We sell garden machines through specialist dealers, and they keep asking for a robotic mower for large, bumpy gardens that already have a boundary wire. I'd like you to design it. It should cut 36 cm wide and set its own cutting height, at least from 30 to 55 mm. It should travel at 25 m/min or more, climb a 35% slope, and keep all its wheels on the ground when one front wheel stands 25 mm higher than the other. Rated power is 250 W, and a charge should last 3.5 hours of normal mowing. It lives outdoors, so IP44.

It has to use the dock we already supply. That gives 29.4 V at 4 A through two sprung contacts, 200 mm apart and 148 mm above the ground. The dock's shelter is 850 mm long, 620 mm wide and 400 mm high inside. One person loads the mower into a van, so keep it under 21 kg. It must meet EN 50636-2-107: the blade stops within 2 seconds, and it also stops when someone lifts the machine or hits a stop button. Running into a tree at full speed mustn't break anything.

We expect 2,500 a year. Dealers would sell it at about €3,500, so parts, assembly and the tooling share should come to about €1,000 each. Dealers do the repairs, so they must be able to change the blade, the battery or a drive motor with hand tools. How it's made and who makes it are up to you.

---

## What the lawn and the dock ask for

At 21 kg the design would have no margin, so I aim for 19 kg, or 186 N. On a 35% slope (19.3°) gravity takes 61.6 N. Rolling on grass, at an assumed 0.1 of the weight, takes about 17.6 N more. The wheels must therefore push 79 N. A 25 mm step under one front wheel twists the machine by several degrees.

The dock's 29.4 V is the full charge of seven lithium cells, which fixes the pack at 25.9 V nominal.

## Where the wheels, blade and joint go

| Choice | Option | At the brief's limits | Result |
|---|---|---|---|
| Uneven ground | One stiff body | 25 mm across a 326 mm castor track is 4.4° of twist; a wheel lifts | Loses |
| | Two modules with a lengthwise roll joint | The deck follows the castors, the rear follows the drive wheels | Chosen |
| Drive wheels | Beside the blade | 2 × (180 blade + 18 gaps and wall + 111 wheel) = 618 mm, in a 620 mm shelter | Loses |
| | Behind the blade | 548 mm over the wheels | Chosen |
| Cutting height | Raise the castors | 25 mm at the blade needs 46 mm at the castors; the 360 mm cut then slopes by 37 mm | Loses |
| | Raise the blade motor | The blade keeps its angle | Chosen |

The axle is 245 mm behind the blade. The 260 mm wheels reach 65 mm into the length of the blade circle, which saves length, and still clear it by about 31 mm, or 22 mm at full roll. The castors clear it by about 20 mm as they swivel.

At 148 mm height the front is all bumper, so the mower backs into the dock. Two stainless knobs on the rear wall, 200 mm apart, meet the contacts.

## The roll joint

A 25 mm aluminium tube on the rear housing turns in two plastic bushes on the chassis. Spring pins in 9 mm buffers meet 14 mm holes at 26.5 mm radius, which allows 5.4° each way. That is 31 mm across the castors.

I estimate 25 N·m of pitch at the joint, still to be tested. The bushes' centres are 35 mm apart, so each takes about 710 N, or 1.9 MPa. Two moulded gussets in each module tie the joint's wall to the floor.

## Driving up the slope

Each wheel has a 52 mm planetary gear motor, rated 6 N·m and 12 N·m peak at 37 rpm. Together they push 2 × 6 / 0.13 = 92 N continuously, against 79 N needed. Should the changes due before release bring the mower to 21 kg, it would need 79 × 21 / 19 = 87 N. Speed is 37 × π × 0.26 = 30 m/min.

A 6002 bearing stands 46 mm inboard of the wheel's centre. The 12 mm shaft end is weakest where its keyway begins, 23.5 mm inboard of that centre. With 70 N on the wheel it sees 1.6 N·m there, or 12 MPa, and the peak torque of 12 N·m adds 40 MPa of shear.

Three rubber bands make each wheel, driven by splines on the rim. Hollow cells keep them light: 24 cells × 19 cm³ × 6 bands × 1.15 g/cm³ is 3.1 kg. Solid bands would put the mower at 22 kg. The cells open to one side, so a plain mould makes them, which suits the cost aim.

## Blade and lift

The 400 mm shelter leaves height for a motor directly on the blade shaft, with no belt. It gives 0.5 N·m at 2,800 rpm, which is 147 W. The star blade is 2 mm spring steel with an inertia of about 0.004 kg·m². Stopping it from 293 rad/s in 2 s takes 0.59 N·m on average. Relays short the motor's phases when power fails or the stop button is pressed.

The motor hangs in a die-cast carrier on two 12 mm rods. An M10 × 1.5 screw, 52 mm behind them, lifts it. The thread rises at only 3°, so it holds by itself. At most 25 N hangs on the carrier. With bushes 24 mm apart between centres and friction of 0.15, the screw must give 25 / (1 − 2 × 0.15 × 52 / 24) = 71 N, plus the wiper's drag. A blade guard of up to 2 kg on the carrier would make that 45 / 0.35 = 129 N. The gear motor gives 220 N. Travel is 40 mm at 2.5 mm/s.

An 8 mm base plate, four rods and a 3 mm bridge form a metal cage. The base's bore stands 0.5 mm off the motor barrel and backs it when the blade strikes something.

## Hitting trees and being lifted

The bumper slides 22 mm on two sprung rods and signals after 3 mm. At 0.5 m/s the mower carries 2.4 J. The springs take (29 + 144) / 2 × 0.022 = 1.9 J over the stroke, and the brakes take the rest.

A hit on a corner, about 190 mm off centre, could lock the rods. In the 30 mm nose tubes alone, friction of 0.15 would exceed the push. A second guide, 130 mm behind, brings it down to 0.44 of the push. Before release the bumper must widen from 395 to 548 mm to cover the whole front; at its ends friction then takes 2 × 0.15 × 274 / 130 = 0.63 of the push, so the rods still slide. The same push bends them 274 / 190 = 1.4 times as hard there, so their strength must be checked.

Each castor stem drops 8 mm when the front is lifted, and its magnet leaves a Hall switch. A third switch watches the carrying handle. Any of them stops the blade. The tilt sensor must let a 35% slope pass, so the rear could rise by 0.33 of the 452 mm wheelbase, or 149 mm, with the blade running. Before release the drive wheels need lift switches of their own; how their motors' seats can give a little and stay sealed has to be worked out.

## Materials and processes at 2,500 a year

| Pieces | Material | Process and what it asks |
|---|---|---|
| Chassis, rear housing, rims, castor hubs | PA6-GF30 | Injection moulding; 3 mm main walls, draft, slides for side openings |
| Covers, guards, skirts, apron, bumper | ASA | Injection moulding; holes along the draw where possible |
| Tyres | EPDM | Rubber moulding |
| Motor carrier | Aluminium A380 | Die casting; seats reamed afterwards |
| Lift base, bridge, switch plates | Aluminium 6061-T6 | Laser-cut and drilled; no tool to pay off |
| Blade | Stainless 301 | Laser-cut, edges ground |
| Castor forks, beam, skid brackets | Stainless 304 | Laser-cut and bent |
| Barrel, blade hub, pivot, axle flanges | Aluminium 6061-T6 | Turned, anodised |
| Rods, stems, axles, wheel hubs | Stainless 303 | Turned |
| Blade shaft | Stainless 420 | Turned, hardened, ground |
| Lift nut, stem guides | Brass C360 | Turned |

Motors, battery, bearings, seals, switches, display and radio module are bought.

## Wiring through a moving body

The power and logic boards sit in the sealed rear housing. Three cables of 7, 5 and 4.5 mm pass through the pivot's 16 mm bushes. The blade motor's lead follows the lift in a free loop that bends on 28 mm, four times its diameter. Lids close on 3 mm sponge squeezed to 2 mm.

## Building and repairing it

The chassis takes its apron, spindle ring, lift and blade motor, then the bumper rods, castors and pivot sleeve. The rear housing gets its pivot tube, drives and boards. The modules are pushed together and held by a circlip. Guards, lid, skirts, cover and bumper follow, then the rear cover, battery and wheels. The blade goes on last.

The blade comes off with four screws, and the battery with its cover's four. A drive comes out sideways on four screws once its wheel is off; its plug is under the rear cover.

## Check against the brief

| Target | Verdict |
|---|---|
| 36 cm cut | Met: 360 mm |
| Height 30 to 55 mm | Met: 25 to 65 mm |
| 25 m/min | Met: 30 m/min at rated speed |
| 35% slope | To be tested: 92 N against 79 N, but 87 N at 21 kg, with rolling drag assumed; grip on wet grass too |
| 25 mm step | Met: 31 mm |
| 250 W | To be tested: motor ratings add up to 240 W, before losses at full load |
| 3.5 h | To be tested: 268 Wh allows 77 W on average |
| IP44 | To be tested; a port allows a leak test |
| Dock | Met: seven cells, knobs at 200 and 148 mm |
| Shelter | Met: 742 × 548 × 330 mm, in 850 × 620 × 400 mm |
| Under 21 kg | Estimated 19 kg, to which the wider bumper, rear lift switches and blade guard must add less than 2 kg; to be weighed |
| EN 50636-2-107, 2 s stop, stop on lifting and at the stop button | Not yet met: the gaps round the blade are open, and a lift by the rear body, without the handle, shows only at the tilt sensor; the rest is to be tested |
| Boundary wire | To be tested; the pick-up coils sit in the nose |
| Full-speed bump | Not yet met: the bumper spans about 395 of the 548 mm, so a tree beside it meets the front cover. Hits head-on and at the wider bumper's ends to be tested; head-on, estimated stop in 18 of 22 mm |
| Hand-tool repairs | Met, all by screws: four for the blade, four for the battery's cover; for a drive, one at the wheel, four at its flange and eight in the rear cover |
| €1,000 | Not costed: parts, assembly and the tooling share at 2,500 a year must be added up before release; served by six equal tyres, one-sided cells and laser-cut plates |

The weak spots are my trade-offs. The skirts end 45 mm above the ground so that they pass over bumps. At lower settings the blade runs below their edge, though more than 60 mm inside it. The apron's sides end as high as 117 mm, and the skirts are cut away beside the castors and drive wheels, so a foot could reach the blade. Before release a guard round the blade, which rises and sinks with it, must close these gaps; the standard's foot probe and a mowing test must then show that it protects and still lets the blade cut. The model still has the 395 mm bumper, and lacks this guard and the drive wheels' lift switches. At full blade load the battery would last under two hours, so 3.5 hours depends on frequent, light cuts.

design.py (build123d, millimetres) builds the pieces and their assembly, and ends with product, the parts list, where each made piece names the folder of its shop programs. Its other words: bodies: what moves as one, the first standing still; joins: how the copies of a body hold; joints: a tree, each at 0 in the pose drawn; stops: copies that meet at the end of a range; couples: gears, screws, belts and cables; rolls: how it runs on the floor; springs: their two ends; cables: drawn only; order: each copy with the way it comes from, and how far; show: about six seconds of the product at work; along: threaded on before the wire is fixed; yearly: how many are made in a year; spec: the ratings, loads, sizes and flows of such a product; drives: what moves each axis. Part 1 of 4:

FILE: design.py
"""Articulated robotic lawn mower with a 36 cm star blade. The nose points to -y; the blade axis is the origin."""
import math
from functools import cache
from itertools import accumulate

from build123d import *


# ---------------------------------------------------------------- layout
WALL = 3  # main wall of the mouldings
DRAFT = math.tan(math.radians(1))
INSIDE_R, ROOT_R = WALL / 2, WALL / 4  # inside corners between walls, and the roots of ribs and bosses
SIDES = (-1, 1)
AXLE_Y, TYRE_R, WHEEL_X = 245, 130, 166  # WHEEL_X: inner face of the tyres
BLADE_Z, BLADE_T, BLADE_ANGLE = 65, 2, 42  # drawn at the top of the cutting height
LIFT = 40  # cutting height 25 to 65
PIVOT_Z, TWIST = 137, 5.5
CASTOR_X, CASTOR_Y, CASTOR_R, TRAIL, TOE, DROP = 163, -245, 48, 38, 20, 8
BUMP, BUMP_TRIP = 22, 3  # stroke of the bumper, and where it signals; from 0.5 m/s the mower stops in 18
PILOT, SMALL_PILOT = 3.3, 2.3  # cored holes for 4.2 and 2.9 tapping screws
CLEAR3, CLEAR4, CLEAR5, CLEAR6 = 3.4, 4.8, 5.5, 6.6
WIDE4 = 5.5  # takes up the shrinkage of long mouldings
SEAL_T, SEAL_FREE, SEAL_W = 2, 3, 5  # sponge strip under the lids: squeezed, free, wide
CORD, GROOVE_W, GROOVE_GAP = 1.5, 2.1, 1.25  # small O-rings, and their grooves: width, floor to bore
UP, DOWN = (Align.CENTER, Align.CENTER, Align.MIN), (Align.CENTER, Align.CENTER, Align.MAX)
FRONT_VIEW = Plane(origin=(0, 0, 0), x_dir=(1, 0, 0), z_dir=(0, -1, 0))  # sketch x, z; its normal points ahead


# ---------------------------------------------------------------- sketches and stock features
def both(half):
    """Corners (x, y, radius) of the right half, and their mirror image."""
    return [*half, *((-x, *rest) for x, *rest in reversed(half) if x)]


def pairs(points):
    return [(s * x, *rest) for x, *rest in points for s in SIDES]


def oblong(x, y0, y1, r):
    return both([(x, y0, r), (x, y1, r)])


def polar(r, count, start=0):
    return [(r * math.cos(a), r * math.sin(a)) for a in (math.radians(start + 360 * k / count) for k in range(count))]


def bends(corners, inset=0):
    """Start, middle and end of each corner's arc, with the outline moved in by inset."""
    points = [Vector(c[0], c[1]) for c in corners]
    hand = math.copysign(1, sum(a.cross(b).Z for a, b in zip(points, points[1:] + points[:1])))
    arcs = []
    for k, corner in enumerate(corners):
        a, b = (points[k] - points[k - 1]).normalized(), (points[(k + 1) % len(points)] - points[k]).normalized()
        turn = math.atan2(a.cross(b).Z, a.dot(b))
        tip = points[k] + Vector(-a.Y - b.Y, a.X + b.X) * (hand * inset / (1 + math.cos(turn)))
        if len(corner) < 3 or not corner[2]:
            arcs.append((tip, None, tip))
            continue
        r = max(corner[2] - math.copysign(1, turn * hand) * inset, 0.5)
        leg = r * math.tan(abs(turn) / 2)
        arcs.append((tip - a * leg, tip + (b - a).normalized() * (r / math.cos(turn / 2) - r), tip + b * leg))
    return arcs


def outline(corners, inset=0, plane=Plane.XY):
    """A sketch through corners (x, y) or (x, y, radius)."""
    arcs, edges = bends(corners, inset), []
    for (start, middle, end), following in zip(arcs, arcs[1:] + arcs[:1]):
        if middle is not None:
            edges.append(Edge.make_three_point_arc(start, middle, end))
        edges.append(Edge.make_line(end, following[0]))
    return plane * Face(Wire(edges))


def tiers(corners, levels, plane=Plane.XY):
    """A drafted solid: one outline at several (height, inset)."""
    return Solid.make_loft([outline(corners, inset, plane.offset(z)).outer_wire() for z, inset in levels], ruled=True)


def prism(corners, z0, z1, plane=Plane.XY):
    return Solid.extrude(outline(corners, 0, plane.offset(z0)), plane.z_dir * (z1 - z0))


def section(profile, inset=0):
    """Half section (radius, height) of a round piece."""
    return outline(profile, inset, Plane.XZ)


def spun(profile):
    return Solid.revolve(section(profile), 360, Axis.Z)


def groove(outside, floor, start, width):
    """Corners of a groove in a half section."""
    return [(outside, start), (floor, start), (floor, start + width), (outside, start + width)]


def boss(d, root, tip, draft=DRAFT):
    """A drafted post along z, of diameter d at its tip."""
    return spun([(0, root), (d / 2 + abs(tip - root) * draft, root), (d / 2, tip), (0, tip)])


def pin(d, z0, z1):
    return Solid.make_cylinder(d / 2, abs(z1 - z0), Plane.XY.offset(min(z0, z1)))


def cored(d, mouth, end, seat=0):
    """A moulded hole that narrows from its mouth; the first seat mm are straight, for an insert."""
    knee = mouth + math.copysign(seat, end - mouth)
    return spun([(0, mouth), (d / 2, mouth), *[(d / 2, knee)] * bool(seat), (d / 2 - 0.6 * DRAFT * abs(end - knee), end), (0, end)])


def lead_in(d, mouth, depth):
    """A chamfer of 20 degrees at a bore's mouth; depth is negative where the bore runs down."""
    return spun([(0, mouth), (d / 2 + abs(depth) * math.tan(math.radians(20)), mouth), (d / 2, mouth + depth), (0, mouth + depth)])


def rib(a, b, root, tip, t=1.8):
    """A rib from point a to point b, t thick at its tip."""
    along = (Vector(*b) - Vector(*a)).normalized()
    across = Vector(-along.Y, along.X) * (t / 2)
    corners = [(p.X, p.Y) for p in (Vector(*a) - across, Vector(*b) - across, Vector(*b) + across, Vector(*a) + across)]
    return tiers(corners, [(root, -0.6 * DRAFT * abs(tip - root)), (tip, 0)])


def inside_corners(piece, where=lambda p: True):
    """The edges along which a piece's faces meet in a hollow, if where holds for their middle."""
    seen, found = {}, []
    for face in piece.faces():
        for edge in face.edges():
            if where(middle := edge @ 0.5):
                normal = face.normal_at(middle)
                if edge in seen and normal.cross(edge % 0.5).dot(seen[edge]) > 0.3:
                    found.append(edge)
                seen[edge] = normal
    return found


def level(*heights):
    return lambda p: any(abs(p.Z - z) < 0.01 for z in heights)


def blended(walls, r=INSIDE_R, where=lambda p: True):
    """Walls joined into one, with a radius in the corners between them."""
    piece = Part() + walls
    return piece.fillet(r, inside_corners(piece, where))


def softened(solid, z, r=INSIDE_R):
    """A solid with its edges at the height z rounded."""
    return solid.fillet(r, solid.edges().filter_by_position(Axis.Z, z - 0.01, z + 0.01))


PITCH = {3: 0.5, 4: 0.7, 5: 0.8, 6: 1, 8: 1.25, 10: 1.5}


def drill_depth(d, depth):
    return depth + round(3.5 * PITCH[d])


def tapped(d, depth):
    """A blind tapped hole, from z = 0 down."""
    core, deep = (d - PITCH[d]) / 2, drill_depth(d, depth)
    return spun([(0, 0), (d / 2, 0), (d / 2, -depth), (core, -depth), (core, -deep), (0, -deep - 0.6 * core)])


def aim(point, way):
    """A place whose z points along way."""
    return Location(Plane(origin=point, z_dir=way))


def hood(rim, centre, crown, rows, wall=0):
    """A smooth cover: rows (height, share) blend the rim's points into a crown (half width, half length, fullness). With wall: the room inside."""
    a, b, n = crown
    knots = [0, *accumulate(math.dist(p, q) for p, q in zip(rim, rim[1:] + rim[:1]))]
    rays = [Vector(a * math.sin(t), -b * math.cos(t)) for t in (2 * math.pi * k / knots[-1] for k in knots)]
    tops = [Vector(*centre) + v * (abs(v.X / a) ** n + abs(v.Y / b) ** n) ** (-1 / n) for v in rays]
    grid = [[Vector(*p) + (top - Vector(*p)) * share + Vector(0, 0, z) for p, top in zip(rim, tops)] for z, share in rows]
    wires = []
    for k, row in enumerate(grid):
        points = []
        for i, p in enumerate(row):
            rise = (grid[min(k + 1, len(grid) - 1)][i] - p).normalized() if k < len(grid) - 1 else Vector()
            rise += (p - grid[k - 1][i]).normalized() if k else Vector()
            inward = rise.cross((row[(i + 1) % len(row)] - p).normalized() + (p - row[i - 1]).normalized()).normalized()
            q = p + inward * wall
            points.append(Vector(q.X, q.Y, {0: p.Z - bool(wall), len(grid) - 1: p.Z - wall}.get(k, q.Z)))
        wires.append(Wire([Edge.make_spline(points, periodic=True, parameters=knots)]))
    return Solid.make_loft(wires)


# ---------------------------------------------------------------- chassis of the cutting deck
FLOOR_Z = 143  # underside of the T-shaped floor
FLOOR_TOP, RIM_Z = FLOOR_Z + WALL, 170
NOSE_Y, TAIL_Y = -284, 160
FLOOR = both([(70, NOSE_Y), (76, -296, 4), (130, -294, 60), (180, -283, 40), (216, -261, 20), (216, -226, 20), (184, -196, 20), (86, -196, 10), (86, TAIL_Y, 10)])
RIM = both([(70, NOSE_Y, 200), (191, -274, 27), (191, -217, 27), (68, -217, 10), (68, TAIL_Y, 10)])  # sealing rim
FLUSH = [oblong(76, NOSE_Y - 5, NOSE_Y + 8, 0), oblong(66, -220, -195, 0), oblong(64, TAIL_Y - 10, TAIL_Y + 5, 0)]  # here the rim stands at an edge of the floor, and has no radius at its root
POD, POD_Z, POD_R = both([(67, NOSE_Y, 6), (67, -147, 66)]), 115, 3.5  # POD_R: inside, round its floor
BEAM, BEAM_Z = oblong(CASTOR_X - 4, CASTOR_Y - 16, CASTOR_Y + 16, 5), 126  # trough between the castor towers
TOWER_D, TOWER_Z, TOWER_TOP, SWIVEL_SEAT = 50, 120, 162, 11.96
KEEL_Z = 100
RECESS, RECESS_DEEP = oblong(58, -142, -46, 5), 2.5
LID_SCREWS = pairs([(100, -289.5), (188.5, -219.5), (125, -209.5), (75.5, -80), (75.5, 45), (75.5, 140)])
GUARD_SCREWS = [(80, -203), (77, -138), (77, -14), (77, 100)]
LOBE_SCREW = (198, -247)
RING_SCREWS = pairs([(51, -29), (51, 29)])
BASE_SCREWS = pairs([(39, -35), (39, 35)])  # brass inserts for the lift's base
LIFT_SWITCH_Z, SWITCH_PITCH, SWITCH_OFFSET, PLATE_T, PLATE_HOLES = 178, 14, 6, 3, [(-22, -19), (-22, 19)]  # a plate on two posts holds a Hall switch over each castor
PLATE_POSTS = pairs([(CASTOR_X + x, CASTOR_Y + y) for x, y in PLATE_HOLES])
# The greased bumper rods run in tubes at the nose and in slots so far behind that a hit on a corner doesn't lock them
BUMP_X, BUMP_Z, BUMP_D, BUMP_PLAY, BUMP_TUBE_Y, SPRING_SEAT_Y, BUMP_GUIDE_Y = 25, 154, 10, 0.3, -311, -236, -166
APRON_X, APRON_Z, APRON_Y = 58, 129, -300
SENSOR_BOARD, SENSOR_HOLES, SENSOR_AT = (84, 56), (35, 22), (0, -200, 145)
PIVOT_HOLES = polar(27, 4, 45)
SLEEVE_D, SLEEVE_Y = 36, 171  # SLEEVE_Y: face of the tail's bosses
GUSSET_X, GUSSET_T = 22, 1.6  # in each module two gussets behind the pivot's screws tie its wall to the floor
TAIL_GUSSET = [(87, KEEL_Z + 1), (TAIL_Y - 1, KEEL_Z + 1), (TAIL_Y - 1, RIM_Z - WALL), (150, RIM_Z - WALL, 5), (87, 118)]  # side view
BED_X, BED_Z = 26, KEEL_Z + 3.7  # they stand on a bed that follows the keel's ramp and tail wall, and thickens its floor
GUSSET_BED = [(84, KEEL_Z), (TAIL_Y, KEEL_Z), (TAIL_Y, RIM_Z), (TAIL_Y - 2.6, RIM_Z), (TAIL_Y - 3.7, BED_Z, INSIDE_R), (108, BED_Z, 3), (100.9, 106, 2), (84, 124.6)]


def keel(inset=0):
    rows = [(FLOOR_Z + inset, 58, 78, 0), (118 + 0.4 * inset, 50, 86, 0.5), (104 + 0.7 * inset, 36, 98, 0.8), (KEEL_Z + inset, 22 + inset, 108, 0.9)]
    return Solid.make_loft([outline(oblong(x, y, TAIL_Y - back, 10), inset, Plane.XY.offset(z)).outer_wire() for z, x, y, back in rows], ruled=True)


def chassis_basins(inset=0):
    """Pod, castor trough, towers and keel under the floor; with inset, their rooms."""
    top = FLOOR_Z + inset
    towers = [boss(TOWER_D - 0.8 - 2 * inset, top, TOWER_Z + inset).moved(Pos(s * CASTOR_X, CASTOR_Y)) for s in SIDES]
    pod = tiers(POD, [(top, inset), (POD_Z + 4 + inset / 2, 0.5 + inset), (POD_Z + inset, 4 + inset / 2)])
    return [pod, tiers(BEAM, [(top, inset), (BEAM_Z + inset, 1.5 + inset)]), keel(inset), *towers]


def pod_room():
    return softened(tiers([(x, y, max(r, 8)) for x, y, r in POD], [(FLOOR_TOP, WALL), (POD_Z + WALL, WALL + 0.5)]), POD_Z + WALL, POD_R)


def lid_boss(x, y, corners, root, top):
    """A boss for a brass insert, tied to the sealing rim."""
    near = outline(corners, WALL / 2).outer_wire().closest_points(Vertex(x, y, 0))[0]
    return [boss(9.6, root, top).moved(Pos(x, y)), rib((x, y), (near.X, near.Y), root, top - SEAL_T - 3, 1.6)]


def sealing_rim(corners, root, top):
    lean = DRAFT * (top - root) * 0.6
    return tiers(corners, [(root, 0), (top, lean)]) - tiers(corners, [(root, WALL), (top, WALL - lean)])


def slotted_rib(x, y, top, play):
    half = (BUMP_D + play) / 2
    slot = prism(both([(half, BUMP_Z - half, 2), (half + 0.2, top + 1)]), -y - 3, 3 - y, FRONT_VIEW)
    return rib((-x, y), (x, y), POD_Z + WALL, top, 2.4) - [slot.moved(Pos(X=s * BUMP_X)) for s in SIDES]


def gusset(side, side_view):
    """A drafted rib beside the pivot, with the outline (y, z)."""
    x, ys, zs = side * GUSSET_X, [c[0] for c in side_view], [c[1] for c in side_view]
    return rib((x, min(ys) - 1), (x, max(ys) + 1), min(zs), max(zs), GUSSET_T) & prism(side_view, x - WALL, x + WALL, Plane.YZ)


@cache
def make_chassis():
    castors = [(s * CASTOR_X, CASTOR_Y) for s in SIDES]
    board_posts = pairs([(SENSOR_HOLES[0], SENSOR_AT[1] + s * SENSOR_HOLES[1]) for s in SIDES])
    rim = sealing_rim(RIM, FLOOR_TOP, RIM_Z)
    with BuildPart() as chassis:
        add(blended([prism(oblong(230, NOSE_Y - 20, TAIL_Y + 20, 0), FLOOR_Z, FLOOR_TOP), *chassis_basins(), rim]))
        add(prism(FLOOR, KEEL_Z, RIM_Z), mode=Mode.INTERSECT)
        add([prism(zone, FLOOR_TOP, RIM_Z) for zone in FLUSH], mode=Mode.SUBTRACT)
        add([pod_room(), *chassis_basins(WALL)[1:]], mode=Mode.SUBTRACT)
        add([rim, tiers(RECESS, [(FLOOR_TOP, -WALL), (FLOOR_TOP + RECESS_DEEP, 1 - WALL)])])
        fillet(inside_corners(chassis.part, lambda p: level(FLOOR_TOP)(p) and abs(p.X) < 63 and POD[1][1] < p.Y < 0), ROOT_R)
        add(tiers(RECESS, [(FLOOR_Z, 0), (FLOOR_Z + RECESS_DEEP, 1)]), mode=Mode.SUBTRACT)
        with Locations(*castors):
            add(boss(29, TOWER_Z + WALL, TOWER_TOP, 0.6 * DRAFT))
        fillet(inside_corners(chassis.part, level(BEAM_Z + WALL, TOWER_Z + WALL, FLOOR_Z + RECESS_DEEP)), INSIDE_R)
        add(slotted_rib(41, SPRING_SEAT_Y, BUMP_Z + 9, 1.2))
        add([rib((x, NOSE_Y + 2.4), (x, SPRING_SEAT_Y), POD_Z + WALL, BUMP_Z + 7) for x in (-37, 0, 37)])  # they back the nose when the bumper bottoms
        fillet(inside_corners(chassis.part, lambda p: abs(p.X) < 45 and p.Y < SPRING_SEAT_Y + 5 and p.Z < FLOOR_Z), ROOT_R)
        guide = blended([slotted_rib(48, BUMP_GUIDE_Y, BUMP_Z + 4, BUMP_PLAY), prism(oblong(50, BUMP_GUIDE_Y - 3, BUMP_GUIDE_Y + 3, 0), POD_Z + 2, POD_Z + WALL)], ROOT_R)
        add(guide & (chassis_basins(WALL / 2)[0] + prism(RIM, FLOOR_Z + 1, RIM_Z)))
        gussets = blended([prism(GUSSET_BED, -BED_X, BED_X, Plane.YZ), *(gusset(s, TAIL_GUSSET) for s in SIDES)], ROOT_R)
        add(gussets & (keel(WALL / 2) + prism(RIM, FLOOR_Z + 1, RIM_Z - 1)))
        lip = tiers(FLOOR, [(FLOOR_Z, 0), (128, 0.3)]) - tiers(FLOOR, [(FLOOR_Z, WALL), (128, WALL - 0.3)])
        add([lip & tiers([(s * 203, -280), (s * 230, -280), (s * 230, -222), (s * 203, -222)], [(FLOOR_Z, 0), (128, 1)]) for s in SIDES])
        for x, y in LID_SCREWS:
            add(lid_boss(x, y, RIM, FLOOR_TOP, RIM_Z + SEAL_T))
        with Locations(*LID_SCREWS):
            add(cored(5, LID_Z, FLOOR_TOP + 2, 8), mode=Mode.SUBTRACT)
        with Locations(*castors):  # seats of two 6901 bearings
            add(spun([(0, TOWER_Z), (SWIVEL_SEAT, TOWER_Z), (SWIVEL_SEAT, TOWER_Z + 6), (10.6, TOWER_Z + 6), (11, TOWER_TOP - 6), (SWIVEL_SEAT, TOWER_TOP - 6), (SWIVEL_SEAT, TOWER_TOP), (0, TOWER_TOP)]), mode=Mode.SUBTRACT)
            add([lead_in(2 * SWIVEL_SEAT, TOWER_Z, 0.8), lead_in(2 * SWIVEL_SEAT, TOWER_TOP, -0.8)], mode=Mode.SUBTRACT)
        with Locations(*PLATE_POSTS):
            add(boss(6, FLOOR_TOP, LIFT_SWITCH_Z - PLATE_T))
            add(cored(SMALL_PILOT, LIFT_SWITCH_Z - PLATE_T, FLOOR_TOP + 5), mode=Mode.SUBTRACT)
        with Locations(*BASE_SCREWS):
            add(boss(9.6, FLOOR_Z, FLOOR_TOP - 11))
            add(pin(5, FLOOR_TOP - 9, FLOOR_TOP), mode=Mode.SUBTRACT)
        add(pin(BARREL_D + 2, FLOOR_Z, FLOOR_TOP), mode=Mode.SUBTRACT)
        with Locations(*board_posts):
            add(boss(5.6, POD_Z + WALL, SENSOR_AT[2]))
            add(cored(SMALL_PILOT, SENSOR_AT[2], POD_Z + 6), mode=Mode.SUBTRACT)
        with Locations(*[aim((s * BUMP_X, 0, BUMP_Z), (0, 1, 0)) for s in SIDES]):
            add(boss(16.6, NOSE_Y + 1.5, BUMP_TUBE_Y))
            add([boss(BUMP_D + BUMP_PLAY, BUMP_TUBE_Y, NOSE_Y + WALL + 1, 0.55 * DRAFT), lead_in(BUMP_D + 0.6, BUMP_TUBE_Y, 1.5)], mode=Mode.SUBTRACT)
        with Locations(*[aim((s * APRON_X, 0, APRON_Z), (0, 1, 0)) for s in SIDES]):
            add(boss(8.6, NOSE_Y + 1.5, APRON_Y + WALL))
            add(cored(PILOT, APRON_Y + WALL, NOSE_Y), mode=Mode.SUBTRACT)
        with Locations(aim((0, 0, PIVOT_Z), (0, 1, 0))):
            add(boss(SLEEVE_D + 5, TAIL_Y - 1.5, SLEEVE_Y))
            add([pin(SLEEVE_D + 0.1, TAIL_Y - 5, SLEEVE_Y), lead_in(SLEEVE_D + 0.1, SLEEVE_Y, -1.5)], mode=Mode.SUBTRACT)
            with Locations(*PIVOT_HOLES):
                add(boss(8.6, TAIL_Y - 1.5, SLEEVE_Y))
                add(cored(PILOT, SLEEVE_Y, SLEEVE_Y - 12), mode=Mode.SUBTRACT)
        for places, d in ((pairs(GUARD_SCREWS), CLEAR4), (pairs([LOBE_SCREW]), WIDE4), (RING_SCREWS, CLEAR3)):
            with Locations(*places):
                add(pin(d, FLOOR_Z, FLOOR_TOP), mode=Mode.SUBTRACT)
    return chassis.part


# The lid seals the chassis and hoods the lift
LID_Z, LID_TOP, HOOD_KNEE, HOOD_TOP = RIM_Z + SEAL_T, 190, 246, 311
HOOD = both([(67.5, -88, 44), (67.5, 88, 24)])  # its front has room for the loop of the blade motor's lead


def lid_form(inset=0):
    foot = LID_Z + WALL - inset
    return [tiers(RIM, [(foot, inset), (LID_TOP - 4 - inset / 2, 0.3 + inset), (LID_TOP - inset, 4 + inset / 2)]),
            tiers(HOOD, [(foot, inset), (HOOD_KNEE, 1.6 + inset), (HOOD_TOP - 8 - inset / 2, 9 + inset), (HOOD_TOP - inset, 17 + inset / 2)])]


def make_chassis_lid():
    with BuildPart() as lid:
        extrude(outline(RIM, -2, Plane.XY.offset(LID_Z)), WALL, dir=(0, 0, 1))
        add(lid_form())
        fillet(inside_corners(lid.part, level(LID_Z + WALL)), INSIDE_R)
        fillet(inside_corners(lid.part), INSIDE_R)
        add(lid_form(WALL), mode=Mode.SUBTRACT)
        fillet(inside_corners(lid.part, lambda p: p.Z > HOOD_KNEE + 1), WALL)
        fillet(inside_corners(lid.part, lambda p: LID_Z + 2 * WALL < p.Z < LID_TOP), INSIDE_R)
        with Locations(*LID_SCREWS):
            add(pin(13, LID_Z, LID_Z + WALL))
            add(pin(WIDE4, LID_Z, LID_Z + WALL), mode=Mode.SUBTRACT)
        add([rib((s * BUMP_X - 7, BUMP_GUIDE_Y), (s * BUMP_X + 7, BUMP_GUIDE_Y), LID_TOP - WALL, BUMP_Z + BUMP_D / 2 + BUMP_PLAY) for s in SIDES])  # they keep the bumper rods in their slots
    return lid.part


SWITCH_PLATE, MAGNET_WAY = [(-27, -24, 4), (-16, -24, 4), (10, -12, 4), (10, 12, 4), (-16, 24, 4), (-27, 24, 4)], 10  # about the castor's stem
SWITCH_SCREWS = [(-SWITCH_OFFSET, s * SWITCH_PITCH / 2) for s in SIDES]
SWITCH_PLATE_HOLES = [(PLATE_HOLES, CLEAR3), ([(0, 0)], MAGNET_WAY)]


def plate(corners, t, holes):
    """A flat piece with holes (places, diameter)."""
    with BuildPart() as piece:
        extrude(outline(corners), t, dir=(0, 0, 1))
        for places, d in holes:
            with Locations(*places):
                Hole(d / 2)
    return piece.part


def make_switch_plate():
    return plate(SWITCH_PLATE, PLATE_T, [*SWITCH_PLATE_HOLES, (SWITCH_SCREWS, 3)])


WIPER_D, WIPER_BORE, WIPER_T, WIPER_SEAT = 87, 71, 2, 141.35
RING = [(38.5, WIPER_SEAT), (39, 124, 1), (53, 124, 3), (55, 132, INSIDE_R), (62, 132, 2), (63, 138, INSIDE_R), (70, 138, 1.5), (70.2, FLOOR_Z)]
RING_ROOM = [(41, WIPER_SEAT), (41.6, 126.5, INSIDE_R), (50.8, 126.5, INSIDE_R), (52.8, 134.5, 4), (60, 134.5, INSIDE_R), (61, 140.5, 4), (67.5, 140.5, INSIDE_R), (67.7, FLOOR_Z)]


def make_spindle_ring():
    with BuildPart() as ring:
        revolve(section(RING + RING_ROOM[::-1]), Axis.Z)
        with Locations(*RING_SCREWS):
            add(boss(6.4, 133, FLOOR_Z))
            add(pin(SMALL_PILOT, 134.5, FLOOR_Z), mode=Mode.SUBTRACT)
    return ring.part


def make_wiper():
    with BuildPart() as wiper:
        Cylinder(WIPER_D / 2, WIPER_T, align=DOWN)
        Hole(WIPER_BORE / 2)
    return wiper.part


# ---------------------------------------------------------------- perforated guards and skirts (drawn on the right)
DECK_Z, GUARD_X = 133, 87
DOME_AT = (-146, -14)  # centre of the dome's arc
DOME = [(220, DECK_Z), (293, DECK_Z), (285, 161, 6), (220, 173)]
DOME_ROOM = [(220, DECK_Z - 1), (290.1, DECK_Z - 1), (282.6, 158.4, 3), (220, 170)]
DOME_ROWS, DOME_HOLE, DOME_STEP, SLOT_R, SLOT_W = (273, 262.5, 252, 242), 5, 2.35, 280.5, 6
WEB = [(GUARD_X, 160), (GUARD_X, -195, 9), (178, -195), (178, -192), (GUARD_X + WALL, -192, 6), (GUARD_X + WALL, 160)]
FLANGE = [(72, -210, 4), (GUARD_X + WALL, -210, 4), (GUARD_X + WALL, -202, 2), (176, -202, 3), (176, -192), (GUARD_X + WALL, -192, 6), (GUARD_X + WALL, 125), (72, 125, 4)]
FLANGE_R = 1  # at the flange's root, where it clears the chassis's edge
DECK = [(GUARD_X + 0.3, -194.7, 9), (196, -194.7, 20), (226, -135, 30), (224, 98, 5), (160, 98, 14), (128, 138, 80), (GUARD_X + 0.3, 169, 2)]
DECK_SCREWS = [(217, -112), (197, 83)]
PATCH_HOLE, PATCH_PITCH = 4, 9  # a wedge of small holes behind each castor
PATCH = [(203 - i * PATCH_PITCH, -126 + j * PATCH_PITCH) for i in range(4) for j in range(13 - 3 * i)]
SKIRT = [(150, 103), (271, 103, 9), (246, -114, 50), (200, -168), (150, -168)]
SKIRT_Z, SKIRT_LEAN, SKIRT_BOSS_Z = 45, 5, 95
COVER_SCREWS = [(241, -22), (251, 67)]


def dome(profile, inner):
    """A lens of a round dome, cut off along the chassis by the line inner (x, z)."""
    keep = prism([*inner, (200, inner[-1][1]), (200, inner[0][1])], -300, 300, FRONT_VIEW)
    return Solid.revolve(section(profile).rotate(Axis.Z, -45), 90, Axis.Z).moved(Pos(*DOME_AT)) & keep


def dome_room():
    room = dome(DOME_ROOM, [(GUARD_X + 2.8, DECK_Z - 2), (GUARD_X + 3.5, 180)])
    return room.fillet(ROOT_R, room.edges().filter_by(lambda edge: (edge @ 0.5).X < GUARD_X + 5 and (edge @ 0.5).Z > DECK_Z))


def dome_places(r, edge):
    """Places on rays from the dome's centre, as far as they keep edge from its straight side."""
    places = [Pos(*DOME_AT) * Rot(Z=DOME_STEP * k) * Pos(r, 0) for k in range(-15, 16)]
    return [p for p in places if p.position.X > GUARD_X + edge]


def leaning(corners, lean, ends):
    """From the guard's flange down to its deck; the corners at the web's two ends move out further than the rest."""
    foot = [(x + (ends if x == WEB[2][0] else lean), y + (ends if y == WEB[0][1] else lean), *r) for x, y, *r in corners]
    return Solid.make_loft([outline(row, 0, Plane.XY.offset(z)).outer_wire() for row, z in ((corners, FLOOR_TOP), (foot, DECK_Z))], ruled=True)


@cache
def make_right_guard():
    web = [(GUARD_X + 0.3, DECK_Z), (GUARD_X, FLOOR_TOP), (GUARD_X, FLOOR_TOP + WALL), (GUARD_X + 0.6, 180)]
    slot = [(0, -SLOT_W / 2 + 0.4, 2), (14, -SLOT_W / 2 + 0.4), (14, SLOT_W / 2 - 0.4), (0, SLOT_W / 2 - 0.4, 2)]
    with BuildPart() as guard:
        add(blended([prism(DECK, DECK_Z, DECK_Z + WALL), dome(DOME, web), leaning(WEB, 0.3, 0.8)], INSIDE_R, level(DECK_Z + WALL)))
        add(prism(FLANGE, FLOOR_TOP, FLOOR_TOP + WALL))
        fillet(inside_corners(guard.part, lambda p: level(FLOOR_TOP)(p) and (p.X < GUARD_X + 1 or p.Y < WEB[2][1] + 1)), FLANGE_R)
        fillet(inside_corners(guard.part, lambda p: level(FLOOR_TOP + WALL)(p) and p.X < GUARD_X + 1), FLANGE_R)
        add(dome_room(), mode=Mode.SUBTRACT)
        with Locations(*[p for p in LID_SCREWS if 0 < p[0] < GUARD_X]):
            add(pin(14, FLOOR_TOP, FLOOR_TOP + WALL), mode=Mode.SUBTRACT)
        lip = tiers(DECK, [(DECK_Z, 0), (119, 0.3)]) - tiers(DECK, [(DECK_Z, 2.8), (119, 2.5)])
        add(lip & Solid.make_loft([outline([(x0, 90), (x1, 90), (x1, 180), (x0, 180)], 0, Plane.XY.offset(z)).outer_wire() for x0, x1, z in ((93, 168, DECK_Z), (97, 150, 119))], ruled=True))
        fillet([edge for edge in inside_corners(guard.part, level(DECK_Z)) if edge.length > 2 * WALL], ROOT_R)
        with Locations(*GUARD_SCREWS):
            add(boss(8.4, FLOOR_TOP + WALL, FLOOR_TOP + 14))
            add(cored(PILOT, FLOOR_TOP + 14, FLOOR_TOP), mode=Mode.SUBTRACT)
        with Locations(*DECK_SCREWS):
            add(boss(8.4, DECK_Z + WALL, DECK_Z + 14))
            add(cored(PILOT, DECK_Z + 14, DECK_Z), mode=Mode.SUBTRACT)
        with Locations(*[p for r in DOME_ROWS for p in dome_places(r, 8.5)]):
            add(pin(DOME_HOLE, 152, 180), mode=Mode.SUBTRACT)
        with Locations(*PATCH):
            add(pin(PATCH_HOLE, DECK_Z, DECK_Z + WALL), mode=Mode.SUBTRACT)
        with Locations(*dome_places(SLOT_R, 9)):
            add(tiers(slot, [(DECK_Z + 7, 0), (166, -0.6)]), mode=Mode.SUBTRACT)
    return guard.part


def mirrored(piece):
    with BuildPart() as other:
        mirror(piece, Plane.YZ)
    return other.part


def make_left_guard():
    return mirrored(make_right_guard())


def skirt_form():
    return tiers(SKIRT, [(SKIRT_Z, 0), (DECK_Z, SKIRT_LEAN)])


def skirt_wall_x(y):
    (x1, y1, _), (x0, y0, _) = SKIRT[1:3]
    return x0 + (x1 - x0) * (y - y0) / (y1 - y0)


def skirt_cuts():
    return [tiers([(100, -200), (209, -200), (209, 71, 6), (172, 71), (172, 120), (100, 120)], [(SKIRT_Z - 1, -4.8), (DECK_Z, 0)]),  # open to the blade
            prism([(165, 130), (181, 122, 14), (190, 86, 3), (235, 86, 8), (241, SKIRT_Z - 1), (165, SKIRT_Z - 1)], -110, -90, FRONT_VIEW),  # clears the wheel
            prism([(-170, 129), (-153, 66, 25), (-110, SKIRT_Z - 1), (-170, SKIRT_Z - 1)], 190, 260, Plane.YZ)]  # clears the castor


def skirt_holes():
    return [*(boss(CLEAR4, DECK_Z, SKIRT_BOSS_Z, 0.6 * DRAFT).moved(Pos(*p)) for p in (*COVER_SCREWS, DECK_SCREWS[1])), pin(CLEAR4, DECK_Z - WALL, DECK_Z).moved(Pos(*DECK_SCREWS[0]))]


@cache
def make_right_skirt():
    ledge = DECK_Z - WALL
    with BuildPart() as skirt:
        add(skirt_form())
        add(softened(tiers([(x, y, *(max(v, 10) for v in r)) for x, y, *r in SKIRT], [(SKIRT_Z, WALL), (ledge, SKIRT_LEAN + WALL - 0.2)]), ledge), mode=Mode.SUBTRACT)
        add(skirt_cuts(), mode=Mode.SUBTRACT)
        ribs = [rib((212, -96), (212, 68), ledge, ledge - 7, 2)]
        for x, y in COVER_SCREWS:
            wall = skirt_wall_x(y)
            ribs += [rib((212, y), (wall - 6, y), ledge, ledge - 5), rib((x, y), (wall - 4.5, y), ledge, SKIRT_BOSS_Z + 2, 1.6)]
            ribs += [rib((wall - 10, y + 11 * s), (wall, y + 11 * s), ledge, SKIRT_Z + 4, 1.5) for s in SIDES]
        ribs += [rib((skirt_wall_x(y) - 11, y), (skirt_wall_x(y), y), ledge, 62, 1.5) for y in (-92, -78, -64)]
        ribs += [rib((x, 92), (x, 103), ledge, z, 1.5) for x, z in ((228, 90), (250, 60))]
        add([r & tiers(SKIRT, [(SKIRT_Z, 1.5), (DECK_Z, SKIRT_LEAN + 1.5)]) for r in ribs])
        with Locations(*COVER_SCREWS, DECK_SCREWS[1]):
            add(boss(10, ledge, SKIRT_BOSS_Z))
        add(skirt_holes(), mode=Mode.SUBTRACT)
    return skirt.part


def make_left_skirt():
    return mirrored(make_right_skirt())


# ---------------------------------------------------------------- front cover
COVER_Z, COVER_TOP = DECK_Z + 1, 330
COVER_RIM = both([(0, -320), (60, -319), (120, -315), (168, -307), (204, -292), (227, -262), (241, -228), (258, -191), (268, -158), (266, -120), (267, -70), (269, -10),
                  (270, 45), (269, 80), (258, 100), (228, 105), (190, 106), (160, 116), (132, 150), (98, 178), (50, 186), (0, 187)])
COVER_ROWS = [(COVER_Z, 0), (157, 0.016), (180, 0.05), (198, 0.115), (210, 0.25), (218, 0.44), (232, 0.63), (262, 0.78), (298, 0.88), (320, 0.98), (COVER_TOP, 1.14)]


@cache
def cover_form(wall=0):
    return hood(COVER_RIM, (0, 10), (62, 76, 3), COVER_ROWS, wall)


COVER_POSTS = [(x, y, DECK_Z) for x, y in pairs(COVER_SCREWS)] + [(x, y, FLOOR_TOP) for x, y in pairs([LOBE_SCREW])]  # for brass inserts


def cover_notches():
    return [prism([(-330, 120), (-228, 120), (-262, 151, 30), (-330, 152)], -260, 260, Plane.YZ),  # over the apron and the bumper's arms
            prism(both([(160, 120), (125, BUMP_Z + 13, 20)]), 290, 330, FRONT_VIEW),  # over the bumper's rods and beam
            prism(both([(178, 120), (165, 181, 8)]), -195, -95, FRONT_VIEW)]  # over the domes and the pivot, and clear of the tyres


@cache
def make_front_cover():
    with BuildPart() as cover:
        add(cover_form())
        add(cover_form(WALL) - [(boss(8.4, 215, max(z, COVER_Z), 0.6 * DRAFT) - cored(5, z, 215, 8)).moved(Pos(x, y)) for x, y, z in COVER_POSTS], mode=Mode.SUBTRACT)
        add([(pin(8.4, z, COVER_Z) - pin(5, z, COVER_Z)).moved(Pos(x, y)) for x, y, z in COVER_POSTS if z < COVER_Z])
        add(cover_notches(), mode=Mode.SUBTRACT)
    return cover.part


# ---------------------------------------------------------------- apron and bumper
APRON = both([(70, APRON_Y, 150), (130, -290, 150), (177, -278, 60), (208, -261, 20), (212, -200)])  # its ends splay by nearly 4 degrees, on which the mould's halves shut
APRON_ROWS = [(FLOOR_Z + 1, 0), (118, 0), (100, 5), (72, 24)]  # height, and how far it leans back
ARM_NOTCH = [(200, FLOOR_Z), (200, 126.5, 2), (191.5, 126.5, 2), (191.5, FLOOR_Z)]  # lets the tip of the bumper's arm through
APRON_FACE = [(0.5, 74), (88, 74, 2), (92, 97, 30), (128, 113, 60), (176, 116, 100), (225, 117), (225, FLOOR_Z), *ARM_NOTCH, (0.5, FLOOR_Z)]
APRON_END, APRON_SEAMS = -238, (170, 188)


def apron_form(inset=0, rows=APRON_ROWS):
    return Solid.make_loft([outline(APRON, inset, Plane.XY.offset(z)).outer_wire().moved(Pos(0, back)) for z, back in rows], ruled=True)


def apron_seams():
    return [tiers([(x - 0.6, 100), (x + 0.6, 100), (x + 0.6, FLOOR_Z + 0.5), (x - 0.6, FLOOR_Z + 0.5)], [(260, 0.4), (290, -0.4)], FRONT_VIEW) - apron_form(0.6) for x in APRON_SEAMS]


@cache
def make_right_apron():
    with BuildPart() as apron:
        add(apron_form())
        add(apron_form(WALL), mode=Mode.SUBTRACT)
        add(tiers(APRON_FACE, [(-APRON_Y + 1, 0), (-APRON_Y - 7, 0), (-APRON_END, 0.9)], FRONT_VIEW), mode=Mode.INTERSECT)
        add(apron_seams(), mode=Mode.SUBTRACT)
        with Locations(aim((APRON_X, 0, APRON_Z), (0, 1, 0))):
            add(pin(CLEAR4, APRON_Y - 1, APRON_Y + 4), mode=Mode.SUBTRACT)
        add(tiers([(44, 119), (46, 119), (46, 140), (44, 140)], [(-APRON_Y - WALL, 0), (0.2 - NOSE_Y, 0.2)], FRONT_VIEW))  # bears on the pod when the tongue is knocked
    return apron.part


def make_left_apron():
    return mirrored(make_right_apron())


BAR = both([(0, 119, 500), (47, 121, 30), (65, 124, 4.5), (65, 135, 4.5), (0, 131, 400)])
BAR_T = 4


def make_apron_bar():
    with BuildPart() as bar:
        add(tiers(BAR, [(0, 0), (BAR_T - 1, 0.1), (BAR_T, 0.8)]))
        with Locations(*pairs([(APRON_X, APRON_Z)])):
            add(boss(CLEAR4, BAR_T, 0), mode=Mode.SUBTRACT)
    return bar.part


BUMPER_X, BUMPER_BOW, BUMPER_SPLAY, BUMPER_TOP, BUMPER_BACK = 197, 850, 0.0003, 195, -266
BUMPER_CORNER, BUMPER_TURN, BUMPER_STEPS, BUMPER_SQUARE = 14, 1.2, 32, 315  # the ends splay about y = -BUMPER_SQUARE
# From the middle to the end, with y as on the middle line: lower edge; y and top of the chin; y of the groove; y and z of the crease; y of the brow.
# Each is (value in the middle, value at the end, and the x between which it passes from one to the other).
BUMPER_LINES = [(82, 117, 82, 144), (-354, -344, 100, 178), (124, 134, 80, 190), (-351.5, -346, 40, 180), (-361, -354, 40, 197), (138, 157, 40, 197), (-364, -361, 100, 197)]
BUMPER_LIP = both([(0, -341, 900), (100, -337, 500), (260, -297), (260, -420), (0, -420)])  # the lower wall reaches back to this outline,
BUMPER_BROW = both([(0, -323.5, 900), (140, -315, 200), (215, -304), (260, -304), (260, -420), (0, -420)])  # the upper one to this
ARM_END, ARM_STOP = -282, -275 - BUMP  # just past the end of the stroke the arms' shoulders land on the chassis, which takes a knock on a corner
ARM = [(-345, 105), (ARM_STOP, 105), (ARM_STOP, 128), (ARM_END, 129, 4), (ARM_END, 141, 4), (ARM_STOP, 142), (ARM_STOP, 148, 1.5),
       (ARM_STOP - 22, 149, 3), (ARM_STOP - 21, 162, 20), (ARM_STOP - 10.5, 178), (-345, 178)]
ARM_PLAN = [(182.5, -350), (187, -280), (250, -280), (250, -350)]
BEAM_Y, BEAM_T, BEAM_FLAT, BEAM_BEND, BEAM_R = -344, 4, 60, 12, 4  # steel beam behind the bumper
CORNER_REACH, CORNER_Z, CORNER_GRIP = 116, 130, 5  # corner screws: along the beam's wing, height, length of their sleeves
LEG_X, LEG_HALF, LEG_Z = 42, 11, 92  # the beam's legs back the chin
BUMPER_RIBS = [(LEG_X + dx, z, z + 18) for dx in (-6, 6) for z in (LEG_Z + 2, BUMP_Z - 9)]


def eased(x, first, last, start, end):
    t = min(max((abs(x) - start) / (end - start), 0), 1)
    return first + (last - first) * t ** 3 * (10 - 15 * t + 6 * t * t)


def bumper_section(x, wall, edge):
    """The side profile at x, moved in by wall, and by edge where the ends round off."""
    low, chin, chin_top, groove, crease, crease_z, brow = (eased(x, *line) for line in BUMPER_LINES)
    low, top, back = low + wall + edge / 3, BUMPER_TOP - wall - edge, BUMPER_BACK + 5 * bool(wall)
    front = [(chin + 2, low), (chin + 0.5, low + (chin_top - low) / 4), (chin - 0.5, chin_top - (chin_top - low) / 5), (chin - 1, chin_top - 1), (groove, chin_top + 1.5), (groove - 0.5, chin_top + 5),
             (crease, crease_z - 1), (crease - 2, crease_z + 8), (brow, top - 14), (brow, top)]
    front = [(y + x * x / (2 * BUMPER_BOW) + 1.1 * wall + 0.7 * edge, z) for y, z in front]
    corners = [(back, low - 1.5), (front[0][0] + 11, low), *front, (front[-1][0] + 12, top), (back, top + 1.5)]
    points = [Vector(x * (1 + BUMPER_SPLAY * (y + BUMPER_SQUARE) * (x / BUMPER_X) ** 2), y, z) for y, z in corners]
    knots = [0] * 3 + list(range(len(points) - 2)) + [len(points) - 3] * 3
    return Wire([Edge.make_bspline(points, knots, 3), Edge.make_line(points[-1], points[0])])


@cache
def bumper_form(wall=0):
    r, straight, sections = BUMPER_CORNER - wall, BUMPER_X - BUMPER_CORNER, []
    for k in range(-BUMPER_STEPS, BUMPER_STEPS + 1):
        run = abs(k) / BUMPER_STEPS * (straight + BUMPER_TURN * r)
        turn = max(run - straight, 0) / r
        sections.append(bumper_section(math.copysign(min(run, straight) + r * math.sin(turn), k), wall, r * (1 - math.cos(turn))))
    return Solid.make_loft(sections)


def bumper_reach():
    """All that lies ahead of the shell's rear edge."""
    return prism(BUMPER_LIP, 40, 140) + prism(BUMPER_LIP, 140, 178).moved(Pos(Y=-6)) + prism(BUMPER_BROW, 178, 240) + [prism(ARM, 0, s * 260, Plane.YZ) & prism([(s * x, y) for x, y in ARM_PLAN], 40, 240) for s in SIDES]


def corner_screw(side):
    """On the front face of the beam's wing; z points ahead."""
    bend = Pos(side * BEAM_FLAT, BEAM_Y + BEAM_T + BEAM_R, CORNER_Z) * Rot(Z=side * BEAM_BEND)
    return bend * Pos(side * CORNER_REACH, -BEAM_R - BEAM_T) * Rot(X=90)


def bumper_posts():
    """Two screw seats, and ribs above and below their line, that bear on the beam and its legs."""
    ribs = [tiers([(x - 0.9, z0), (x + 0.9, z0), (x + 0.9, z1), (x - 0.9, z1)], [(-BEAM_Y, 0), (364, -0.2)], FRONT_VIEW) for x, z0, z1 in pairs(BUMPER_RIBS)]
    return ribs + [boss(11.5, 14, 0, 0.3).moved(corner_screw(s)) for s in SIDES]


def bumper_holes():
    """Recess and hole of each corner screw."""
    return [(boss(10.5, CORNER_GRIP + 12, CORNER_GRIP, 0.3).moved(seat), boss(7.1, 5, -5, 3.2 * DRAFT).moved(aim((seat * Pos(Z=CORNER_GRIP / 2)).position, (0, 1, 0)))) for seat in map(corner_screw, SIDES)]


@cache
def make_bumper():
    with BuildPart() as bumper:
        add(bumper_form())
        add(bumper_form(WALL) - bumper_posts(), mode=Mode.SUBTRACT)
        add(bumper_reach() + bumper_posts(), mode=Mode.INTERSECT)
        add([recess + hole for recess, hole in bumper_holes()], mode=Mode.SUBTRACT)
    return bumper.part


BEAM_HALF, BEAM_END = 11, 7
BEAM_LEG = [(LEG_X - LEG_HALF, BUMP_Z - BEAM_HALF), (LEG_X - LEG_HALF, LEG_Z, 3), (LEG_X + LEG_HALF, LEG_Z, 3), (LEG_X + LEG_HALF, BUMP_Z - BEAM_HALF)]
BEAM_WING = [(0, BUMP_Z - BEAM_HALF), (8, BUMP_Z - BEAM_HALF), (CORNER_REACH - 4, CORNER_Z - BEAM_END), (CORNER_REACH + BEAM_END, CORNER_Z - BEAM_END),
             (CORNER_REACH + BEAM_END, CORNER_Z + BEAM_END + 3), (12, BUMP_Z + BEAM_HALF), (0, BUMP_Z + BEAM_HALF)]


def bend_zone(radius, t, angle, width):
    """A bend about the y axis; it starts under the axis, and runs toward +x and up. width: (from y, to y)."""
    face = outline([(width[0], -radius - t), (width[1], -radius - t), (width[1], -radius), (width[0], -radius)], 0, Plane.YZ)
    return Solid.revolve(face, angle, Axis((0, 0, 0), (0, -1, 0)))


def make_bumper_beam():
    """Lies with its front face on z = 0; y is the height over the floor."""
    bend = Pos(BEAM_FLAT, 0, BEAM_T + BEAM_R)
    wing = bend * Rot(Y=-BEAM_BEND) * Pos(Z=-BEAM_R - BEAM_T)
    with BuildPart() as beam:
        with Locations((0, BUMP_Z)):
            Box(BEAM_FLAT, 2 * BEAM_HALF, BEAM_T, align=(Align.MIN, Align.CENTER, Align.MIN))
        add(bend_zone(BEAM_R, BEAM_T, BEAM_BEND, (BUMP_Z - BEAM_HALF, BUMP_Z + BEAM_HALF)).moved(bend))
        add([prism(BEAM_WING, 0, BEAM_T).moved(wing), prism(BEAM_LEG, 0, BEAM_T)])
        add([pin(4, 0, BEAM_T).moved(wing * Pos(CORNER_REACH, CORNER_Z)), pin(CLEAR5, 0, BEAM_T).moved(Pos(BUMP_X, BUMP_Z))], mode=Mode.SUBTRACT)
        mirror(about=Plane.YZ)
    return beam.part


# z runs back from the beam; the shoulder is the stop, the grooves take an O-ring and an E-clip, the hole a magnet
ROD_START = BEAM_Y + BEAM_T
BUMP_SHOULDER, BUMP_SEAL, BUMP_CLIP, BUMP_END = (y - ROD_START for y in (BUMP_TUBE_Y - BUMP, BUMP_TUBE_Y + 3, NOSE_Y + WALL + 0.1, BUMP_GUIDE_Y + 6))
BUMP_SENSOR_Y = 22  # on the sensor board: the magnet passes its Hall latch at BUMP_TRIP
BUMP_MAGNET = SENSOR_AT[1] + BUMP_SENSOR_Y - BUMP_TRIP - 1.5 - ROD_START
BUMPER_ROD = [(0, 0), (6.5, 0), (7, 0.5), (7, BUMP_SHOULDER), (5, BUMP_SHOULDER), *groove(5, 4.1, BUMP_SEAL, GROOVE_W), *groove(5, 4, BUMP_CLIP - 0.05, 1.05),
              (5, BUMP_END - 0.5), (4.5, BUMP_END), (2.5, BUMP_END), (2.5, BUMP_MAGNET), (0, BUMP_MAGNET)]
SPRING_WIRE, SPRING_D, SPRING_FREE, SPRING_COILS = 1.6, 15.6, 48, 8  # together 29 N at rest, 44 N at the signal and 144 N at the end: 1.9 J
SPRING_FITTED = SPRING_SEAT_Y - 1.4 - (ROD_START + BUMP_CLIP + 1)


def make_bumper_rod():
    with BuildPart() as rod:
        revolve(section(BUMPER_ROD), Axis.Z)
        with Locations(Rot(X=180)):
            add(tapped(5, 10), mode=Mode.SUBTRACT)
    return rod.part


def make_bumper_spring():
    with BuildPart() as spring:
        Cylinder(SPRING_D / 2, SPRING_FITTED, align=UP)
        Hole(SPRING_D / 2 - SPRING_WIRE)
    return spring.part


# ---------------------------------------------------------------- blade, its motor and the lift (heights as over the floor)
BLADE_R, BLADE_TIP, BLADE_WAIST, BLADE_HOLES, SPIGOT_D = 180, 5.5, 54, polar(15.5, 4), 10
BLADE = [corner for k in range(4) for corner in ((*tuple(Vector(x, y).rotate(Axis.Z, 90 * k))[:2], r) for x, y, r in
         ((BLADE_R, -BLADE_TIP, 0), (BLADE_R, BLADE_TIP, 0), (*polar(BLADE_WAIST, 1, 45)[0], 18)))]
BEVEL, BEVEL_LAND, BEVEL_FROM, BEVEL_RUN_OUT = 30, 0.3, 95, 0.5  # both edges of each arm are ground, from this radius out


def blade_edges():
    """Start and end of each cutting edge, with the metal on its left."""
    tip, waist = Vector(BLADE_R, BLADE_TIP), Vector(*polar(BLADE_WAIST, 1, 45)[0])
    along = (waist - tip).normalized()
    outer, inner = tip - along * 4, tip + along * (BLADE_R - BEVEL_FROM)
    edges = [(outer, inner), (Vector(inner.X, -inner.Y), Vector(outer.X, -outer.Y))]
    return [tuple(p.rotate(Axis.Z, 90 * k) for p in edge) for k in range(4) for edge in edges]


def make_blade():
    high = BLADE_T - BEVEL_LAND
    with BuildPart() as blade:
        extrude(outline(BLADE), BLADE_T, dir=(0, 0, 1))
        Hole(SPIGOT_D / 2 + 0.1)
        with Locations(*BLADE_HOLES):
            Hole(CLEAR5 / 2)
        for start, end in blade_edges():
            along = (end - start).normalized()
            wedge = [(-1, 0), (high / math.tan(math.radians(BEVEL)), 0), (0, high), (-1, high)]
            add(prism(wedge, -BEVEL_RUN_OUT, (end - start).length + BEVEL_RUN_OUT, Plane(origin=start, x_dir=(-along.Y, along.X, 0), z_dir=along)), mode=Mode.SUBTRACT)
    return blade.part


HUB_Z, HUB_TOP, HUB_R, CUP_Z, CROSS_Z, SHAFT_Z = BLADE_Z + BLADE_T, 126, 25, 108, 97, 87
HUB_GROOVES = range(106, 122, 5)
HUB = [(0, HUB_Z - 4), (SPIGOT_D / 2 - 1, HUB_Z - 4), (SPIGOT_D / 2, HUB_Z - 3), (SPIGOT_D / 2, HUB_Z), (HUB_R - 0.5, HUB_Z), (HUB_R, HUB_Z + 0.5),
       *((r, z + dz) for z in HUB_GROOVES for r, dz in ((HUB_R, 0), (HUB_R - 1, 0), (HUB_R - 1, 2), (HUB_R, 2))),
       (HUB_R, HUB_TOP - 0.5), (HUB_R - 0.5, HUB_TOP), (21, HUB_TOP), (21, CUP_Z), (6.5, CUP_Z), (6, CUP_Z - 0.5), (6, SHAFT_Z - 2), (0, SHAFT_Z - 2)]

# The bearings are pressed on the shaft only. Their outer rings slide into H7 seats: the lower one is bonded, the upper one floats under a wave spring.
BEARING_SEAT, WAVE_ROOM, SHIELD_PILOT = 14.01, 1.5, 16
BARREL_D, NOSE_Z, BARREL_Z, BARREL_TOP, LOW_BEARING_Z, STATOR_Z, TOP_BEARING_Z = 72, 110, 130, 191, 120, 150, 181
BARREL = [(11.5, NOSE_Z), (18.5, NOSE_Z), (19, NOSE_Z + 0.5), (19, BARREL_Z), (BARREL_D / 2 - 1.5, BARREL_Z), (BARREL_D / 2, BARREL_Z + 3), (BARREL_D / 2, BARREL_TOP - 0.5), (BARREL_D / 2 - 0.5, BARREL_TOP),
          (30.5, BARREL_TOP), (30.025, BARREL_TOP - 0.5), (30.025, STATOR_Z), (29, STATOR_Z), (29, BARREL_Z + 4), (14.5, BARREL_Z + 4), (BEARING_SEAT, BARREL_Z + 3.5), (BEARING_SEAT, LOW_BEARING_Z), (11, LOW_BEARING_Z), (11, NOSE_Z + 0.5)]
LEAD_ANGLE = 225  # the lead leaves the motor across from its plug, so that it loops widely
CARRIER_Z, MOTOR_SCREWS, LEAD_HOLE = BARREL_TOP + 6, polar(33, 4, 45), polar(23, 1, LEAD_ANGLE)[0]
END_SHIELD = [(14.5, TOP_BEARING_Z), (17, TOP_BEARING_Z), (17.5, TOP_BEARING_Z + 0.5), (17.5, BARREL_TOP - 3), (29.5, BARREL_TOP - 3), (29.99, BARREL_TOP - 2.5), (29.99, BARREL_TOP), (BARREL_D / 2, BARREL_TOP),
              (BARREL_D / 2, CARRIER_Z - 0.5), (BARREL_D / 2 - 0.5, CARRIER_Z), (SHIELD_PILOT / 2 - 0.02, CARRIER_Z), (SHIELD_PILOT / 2 - 0.02, CARRIER_Z + 4.5), (SHIELD_PILOT / 2 - 0.5, CARRIER_Z + 5), (0, CARRIER_Z + 5),
              (0, TOP_BEARING_Z + 11), (10, TOP_BEARING_Z + 11), (10, TOP_BEARING_Z + 8 + WAVE_ROOM), (BEARING_SEAT, TOP_BEARING_Z + 8 + WAVE_ROOM), (BEARING_SEAT, TOP_BEARING_Z + 0.5)]
ROTOR_Z = STATOR_Z - 2  # the shaft is knurled under the rotor's sleeve
BLADE_SHAFT = [(0, SHAFT_Z), (5.2, SHAFT_Z), (5.99, SHAFT_Z + 1.5), (5.99, CUP_Z), (6.005, CUP_Z + 0.5), (6.005, LOW_BEARING_Z + 8), (8.2, LOW_BEARING_Z + 8), (8.2, ROTOR_Z - 3), (7.52, ROTOR_Z - 3), (7.52, TOP_BEARING_Z - 1), (7, TOP_BEARING_Z),
               (6.005, TOP_BEARING_Z), (6.005, TOP_BEARING_Z + 8), (5.5, TOP_BEARING_Z + 8.5), (0, TOP_BEARING_Z + 8.5)]
ROTOR_SLEEVE = [(8, ROTOR_Z - 3), (17.5, ROTOR_Z - 3), (17.5, ROTOR_Z), (16.48, ROTOR_Z), (16.48, ROTOR_Z + 14), (16, ROTOR_Z + 14.5), (7.5, ROTOR_Z + 14.5), (7.5, ROTOR_Z - 2.5)]
CROSS_D, CROSS_WAY = 5, (math.sqrt(0.5), math.sqrt(0.5), 0)
# Base, four rods and bridge make a metal cage; the carrier runs on the two front rods, and the base's bore backs the barrel when the blade strikes
BASE, BASE_T, BASE_BORE = oblong(59, -42, 68, 7), 8, BARREL_D + 1
ROD_X, ROD_D, ROD_PLAY, ROD_FOOT, ROD_SEAT, SCREW_Y, SCREW_BUSH = 50, 12, 0.08, 10, FLOOR_TOP + BASE_T, 52, 8
RODS = pairs([(ROD_X, 0), (42, 58)])
BASE_SEATS, BASE_HOLES = [(RODS, ROD_FOOT), ([(0, SCREW_Y)], SCREW_BUSH)], [(BASE_SCREWS, 4.5), (RING_SCREWS, 9)]
BRIDGE_Z, BRIDGE_T, SCREW_Z, STOP_SPACER = 232, 3, ROD_SEAT + 1, 2
ROD_R, FOOT_R = (ROD_D - ROD_PLAY) / 2, ROD_FOOT / 2 + 0.015
GUIDE_ROD = [(0, FLOOR_TOP + 0.5), (4.6, FLOOR_TOP + 0.5), (FOOT_R, FLOOR_TOP + 1.5), (FOOT_R, ROD_SEAT), (ROD_R, ROD_SEAT), (ROD_R, BRIDGE_Z - 0.5), (5.5, BRIDGE_Z), (0, BRIDGE_Z)]
COUPLING_Z, COUPLING_TOP, SET_SCREW_Z, LIFT_SHAFT_Z = 210, 227.8, 220, BRIDGE_Z + BRIDGE_T - 21
THRUST_RING = 4  # between coupling and bridge: the screw's thrust passes the motor by
LIFT_SCREW = [(0, SCREW_Z - 6), (2.5, SCREW_Z - 6), (2.97, SCREW_Z - 5.5), (2.97, SCREW_Z), (4, SCREW_Z), (5, SCREW_Z + 1), (5, COUPLING_Z - 3.5), (3.9, COUPLING_Z - 3.5), (3.9, COUPLING_Z), (7.5, COUPLING_Z), (8, COUPLING_Z + 0.5),
              (8, COUPLING_TOP - 0.5), (7.5, COUPLING_TOP), (3.01, COUPLING_TOP), (3.01, LIFT_SHAFT_Z - 0.5), (0, LIFT_SHAFT_Z - 0.5)]
# The nut is knurled, and pressed into the carrier
NUT_Z = CARRIER_Z - 1.5
LIFT_NUT = [(5, NUT_Z), (10, NUT_Z), (10, CARRIER_Z), (8.04, CARRIER_Z), (8.04, CARRIER_Z + 8.5), (7.5, CARRIER_Z + 9.5), (5, CARRIER_Z + 9.5)]
CARRIER = both([(24, -40, 20), (45, -24, 15), (54, -3), (54, 3), (44, 31, 15), (13, 67, 10)])
BUSH_SEAT, NUT_SEAT, HOME_AT, HOME_Z = 14, 16, (-31, 31), BRIDGE_Z + 1  # the magnet rises through the bridge to 2 under the home switch
CARRIER_SEATS = [*((x, y, BUSH_SEAT, BRIDGE_Z - 1) for x, y in RODS[:2]), (0, SCREW_Y, NUT_SEAT, CARRIER_Z + 9.5), (0, 0, SHIELD_PILOT, CARRIER_Z + 14)]  # place, bore, top
BRIDGE = oblong(59, -11, 68, 10)
LIFT_MOTOR_OFF, LIFT_MOTOR_HOLES = 7, polar(15.5, 6, 30)


def make_blade_hub():
    with BuildPart() as hub:
        revolve(section(HUB), Axis.Z)
        with Locations(*[aim((x, y, HUB_Z), (0, 0, -1)) for x, y in BLADE_HOLES]):
            add(tapped(5, 12), mode=Mode.SUBTRACT)
        with Locations(aim((0, 0, CROSS_Z), CROSS_WAY)):
            Hole(CROSS_D / 2, 2 * HUB_R)
    return hub.part


def make_motor_barrel():
    with BuildPart() as barrel:
        revolve(section(BARREL), Axis.Z)
        with Locations(*[(x, y, BARREL_TOP) for x, y in MOTOR_SCREWS]):
            add(tapped(3, 9), mode=Mode.SUBTRACT)
    return barrel.part


def make_end_shield():
    with BuildPart() as shield:
        revolve(section(END_SHIELD), Axis.Z)
        with Locations(*MOTOR_SCREWS):
            add(pin(CLEAR3, BARREL_TOP, CARRIER_Z), mode=Mode.SUBTRACT)
        with Locations(LEAD_HOLE):
            add(pin(9, BARREL_TOP - 3, CARRIER_Z), mode=Mode.SUBTRACT)
    return shield.part


def make_blade_shaft():
    with BuildPart() as shaft:
        revolve(section(BLADE_SHAFT), Axis.Z)
        with Locations(aim((0, 0, CROSS_Z), CROSS_WAY)):
            Hole(CROSS_D / 2, 20)
    return shaft.part


def turned(profile):
    with BuildPart() as piece:
        revolve(section(profile), Axis.Z)
    return piece.part


def make_rotor_sleeve():
    return turned(ROTOR_SLEEVE)


def make_lift_nut():
    return turned(LIFT_NUT)


def make_guide_rod():
    with BuildPart() as rod:
        revolve(section(GUIDE_ROD), Axis.Z)
        with Locations(Pos(Z=BRIDGE_Z)):
            add(tapped(5, 11), mode=Mode.SUBTRACT)
    return rod.part


def make_lift_screw():
    with BuildPart() as screw:
        revolve(section(LIFT_SCREW), Axis.Z)
        with Locations(aim((0, 0, SET_SCREW_Z), (0, 1, 0))):
            add(pin(4, 0, 9), mode=Mode.SUBTRACT)
    return screw.part


def make_lift_base():
    return plate(BASE, BASE_T, [([(0, 0)], BASE_BORE), *BASE_SEATS, *BASE_HOLES])
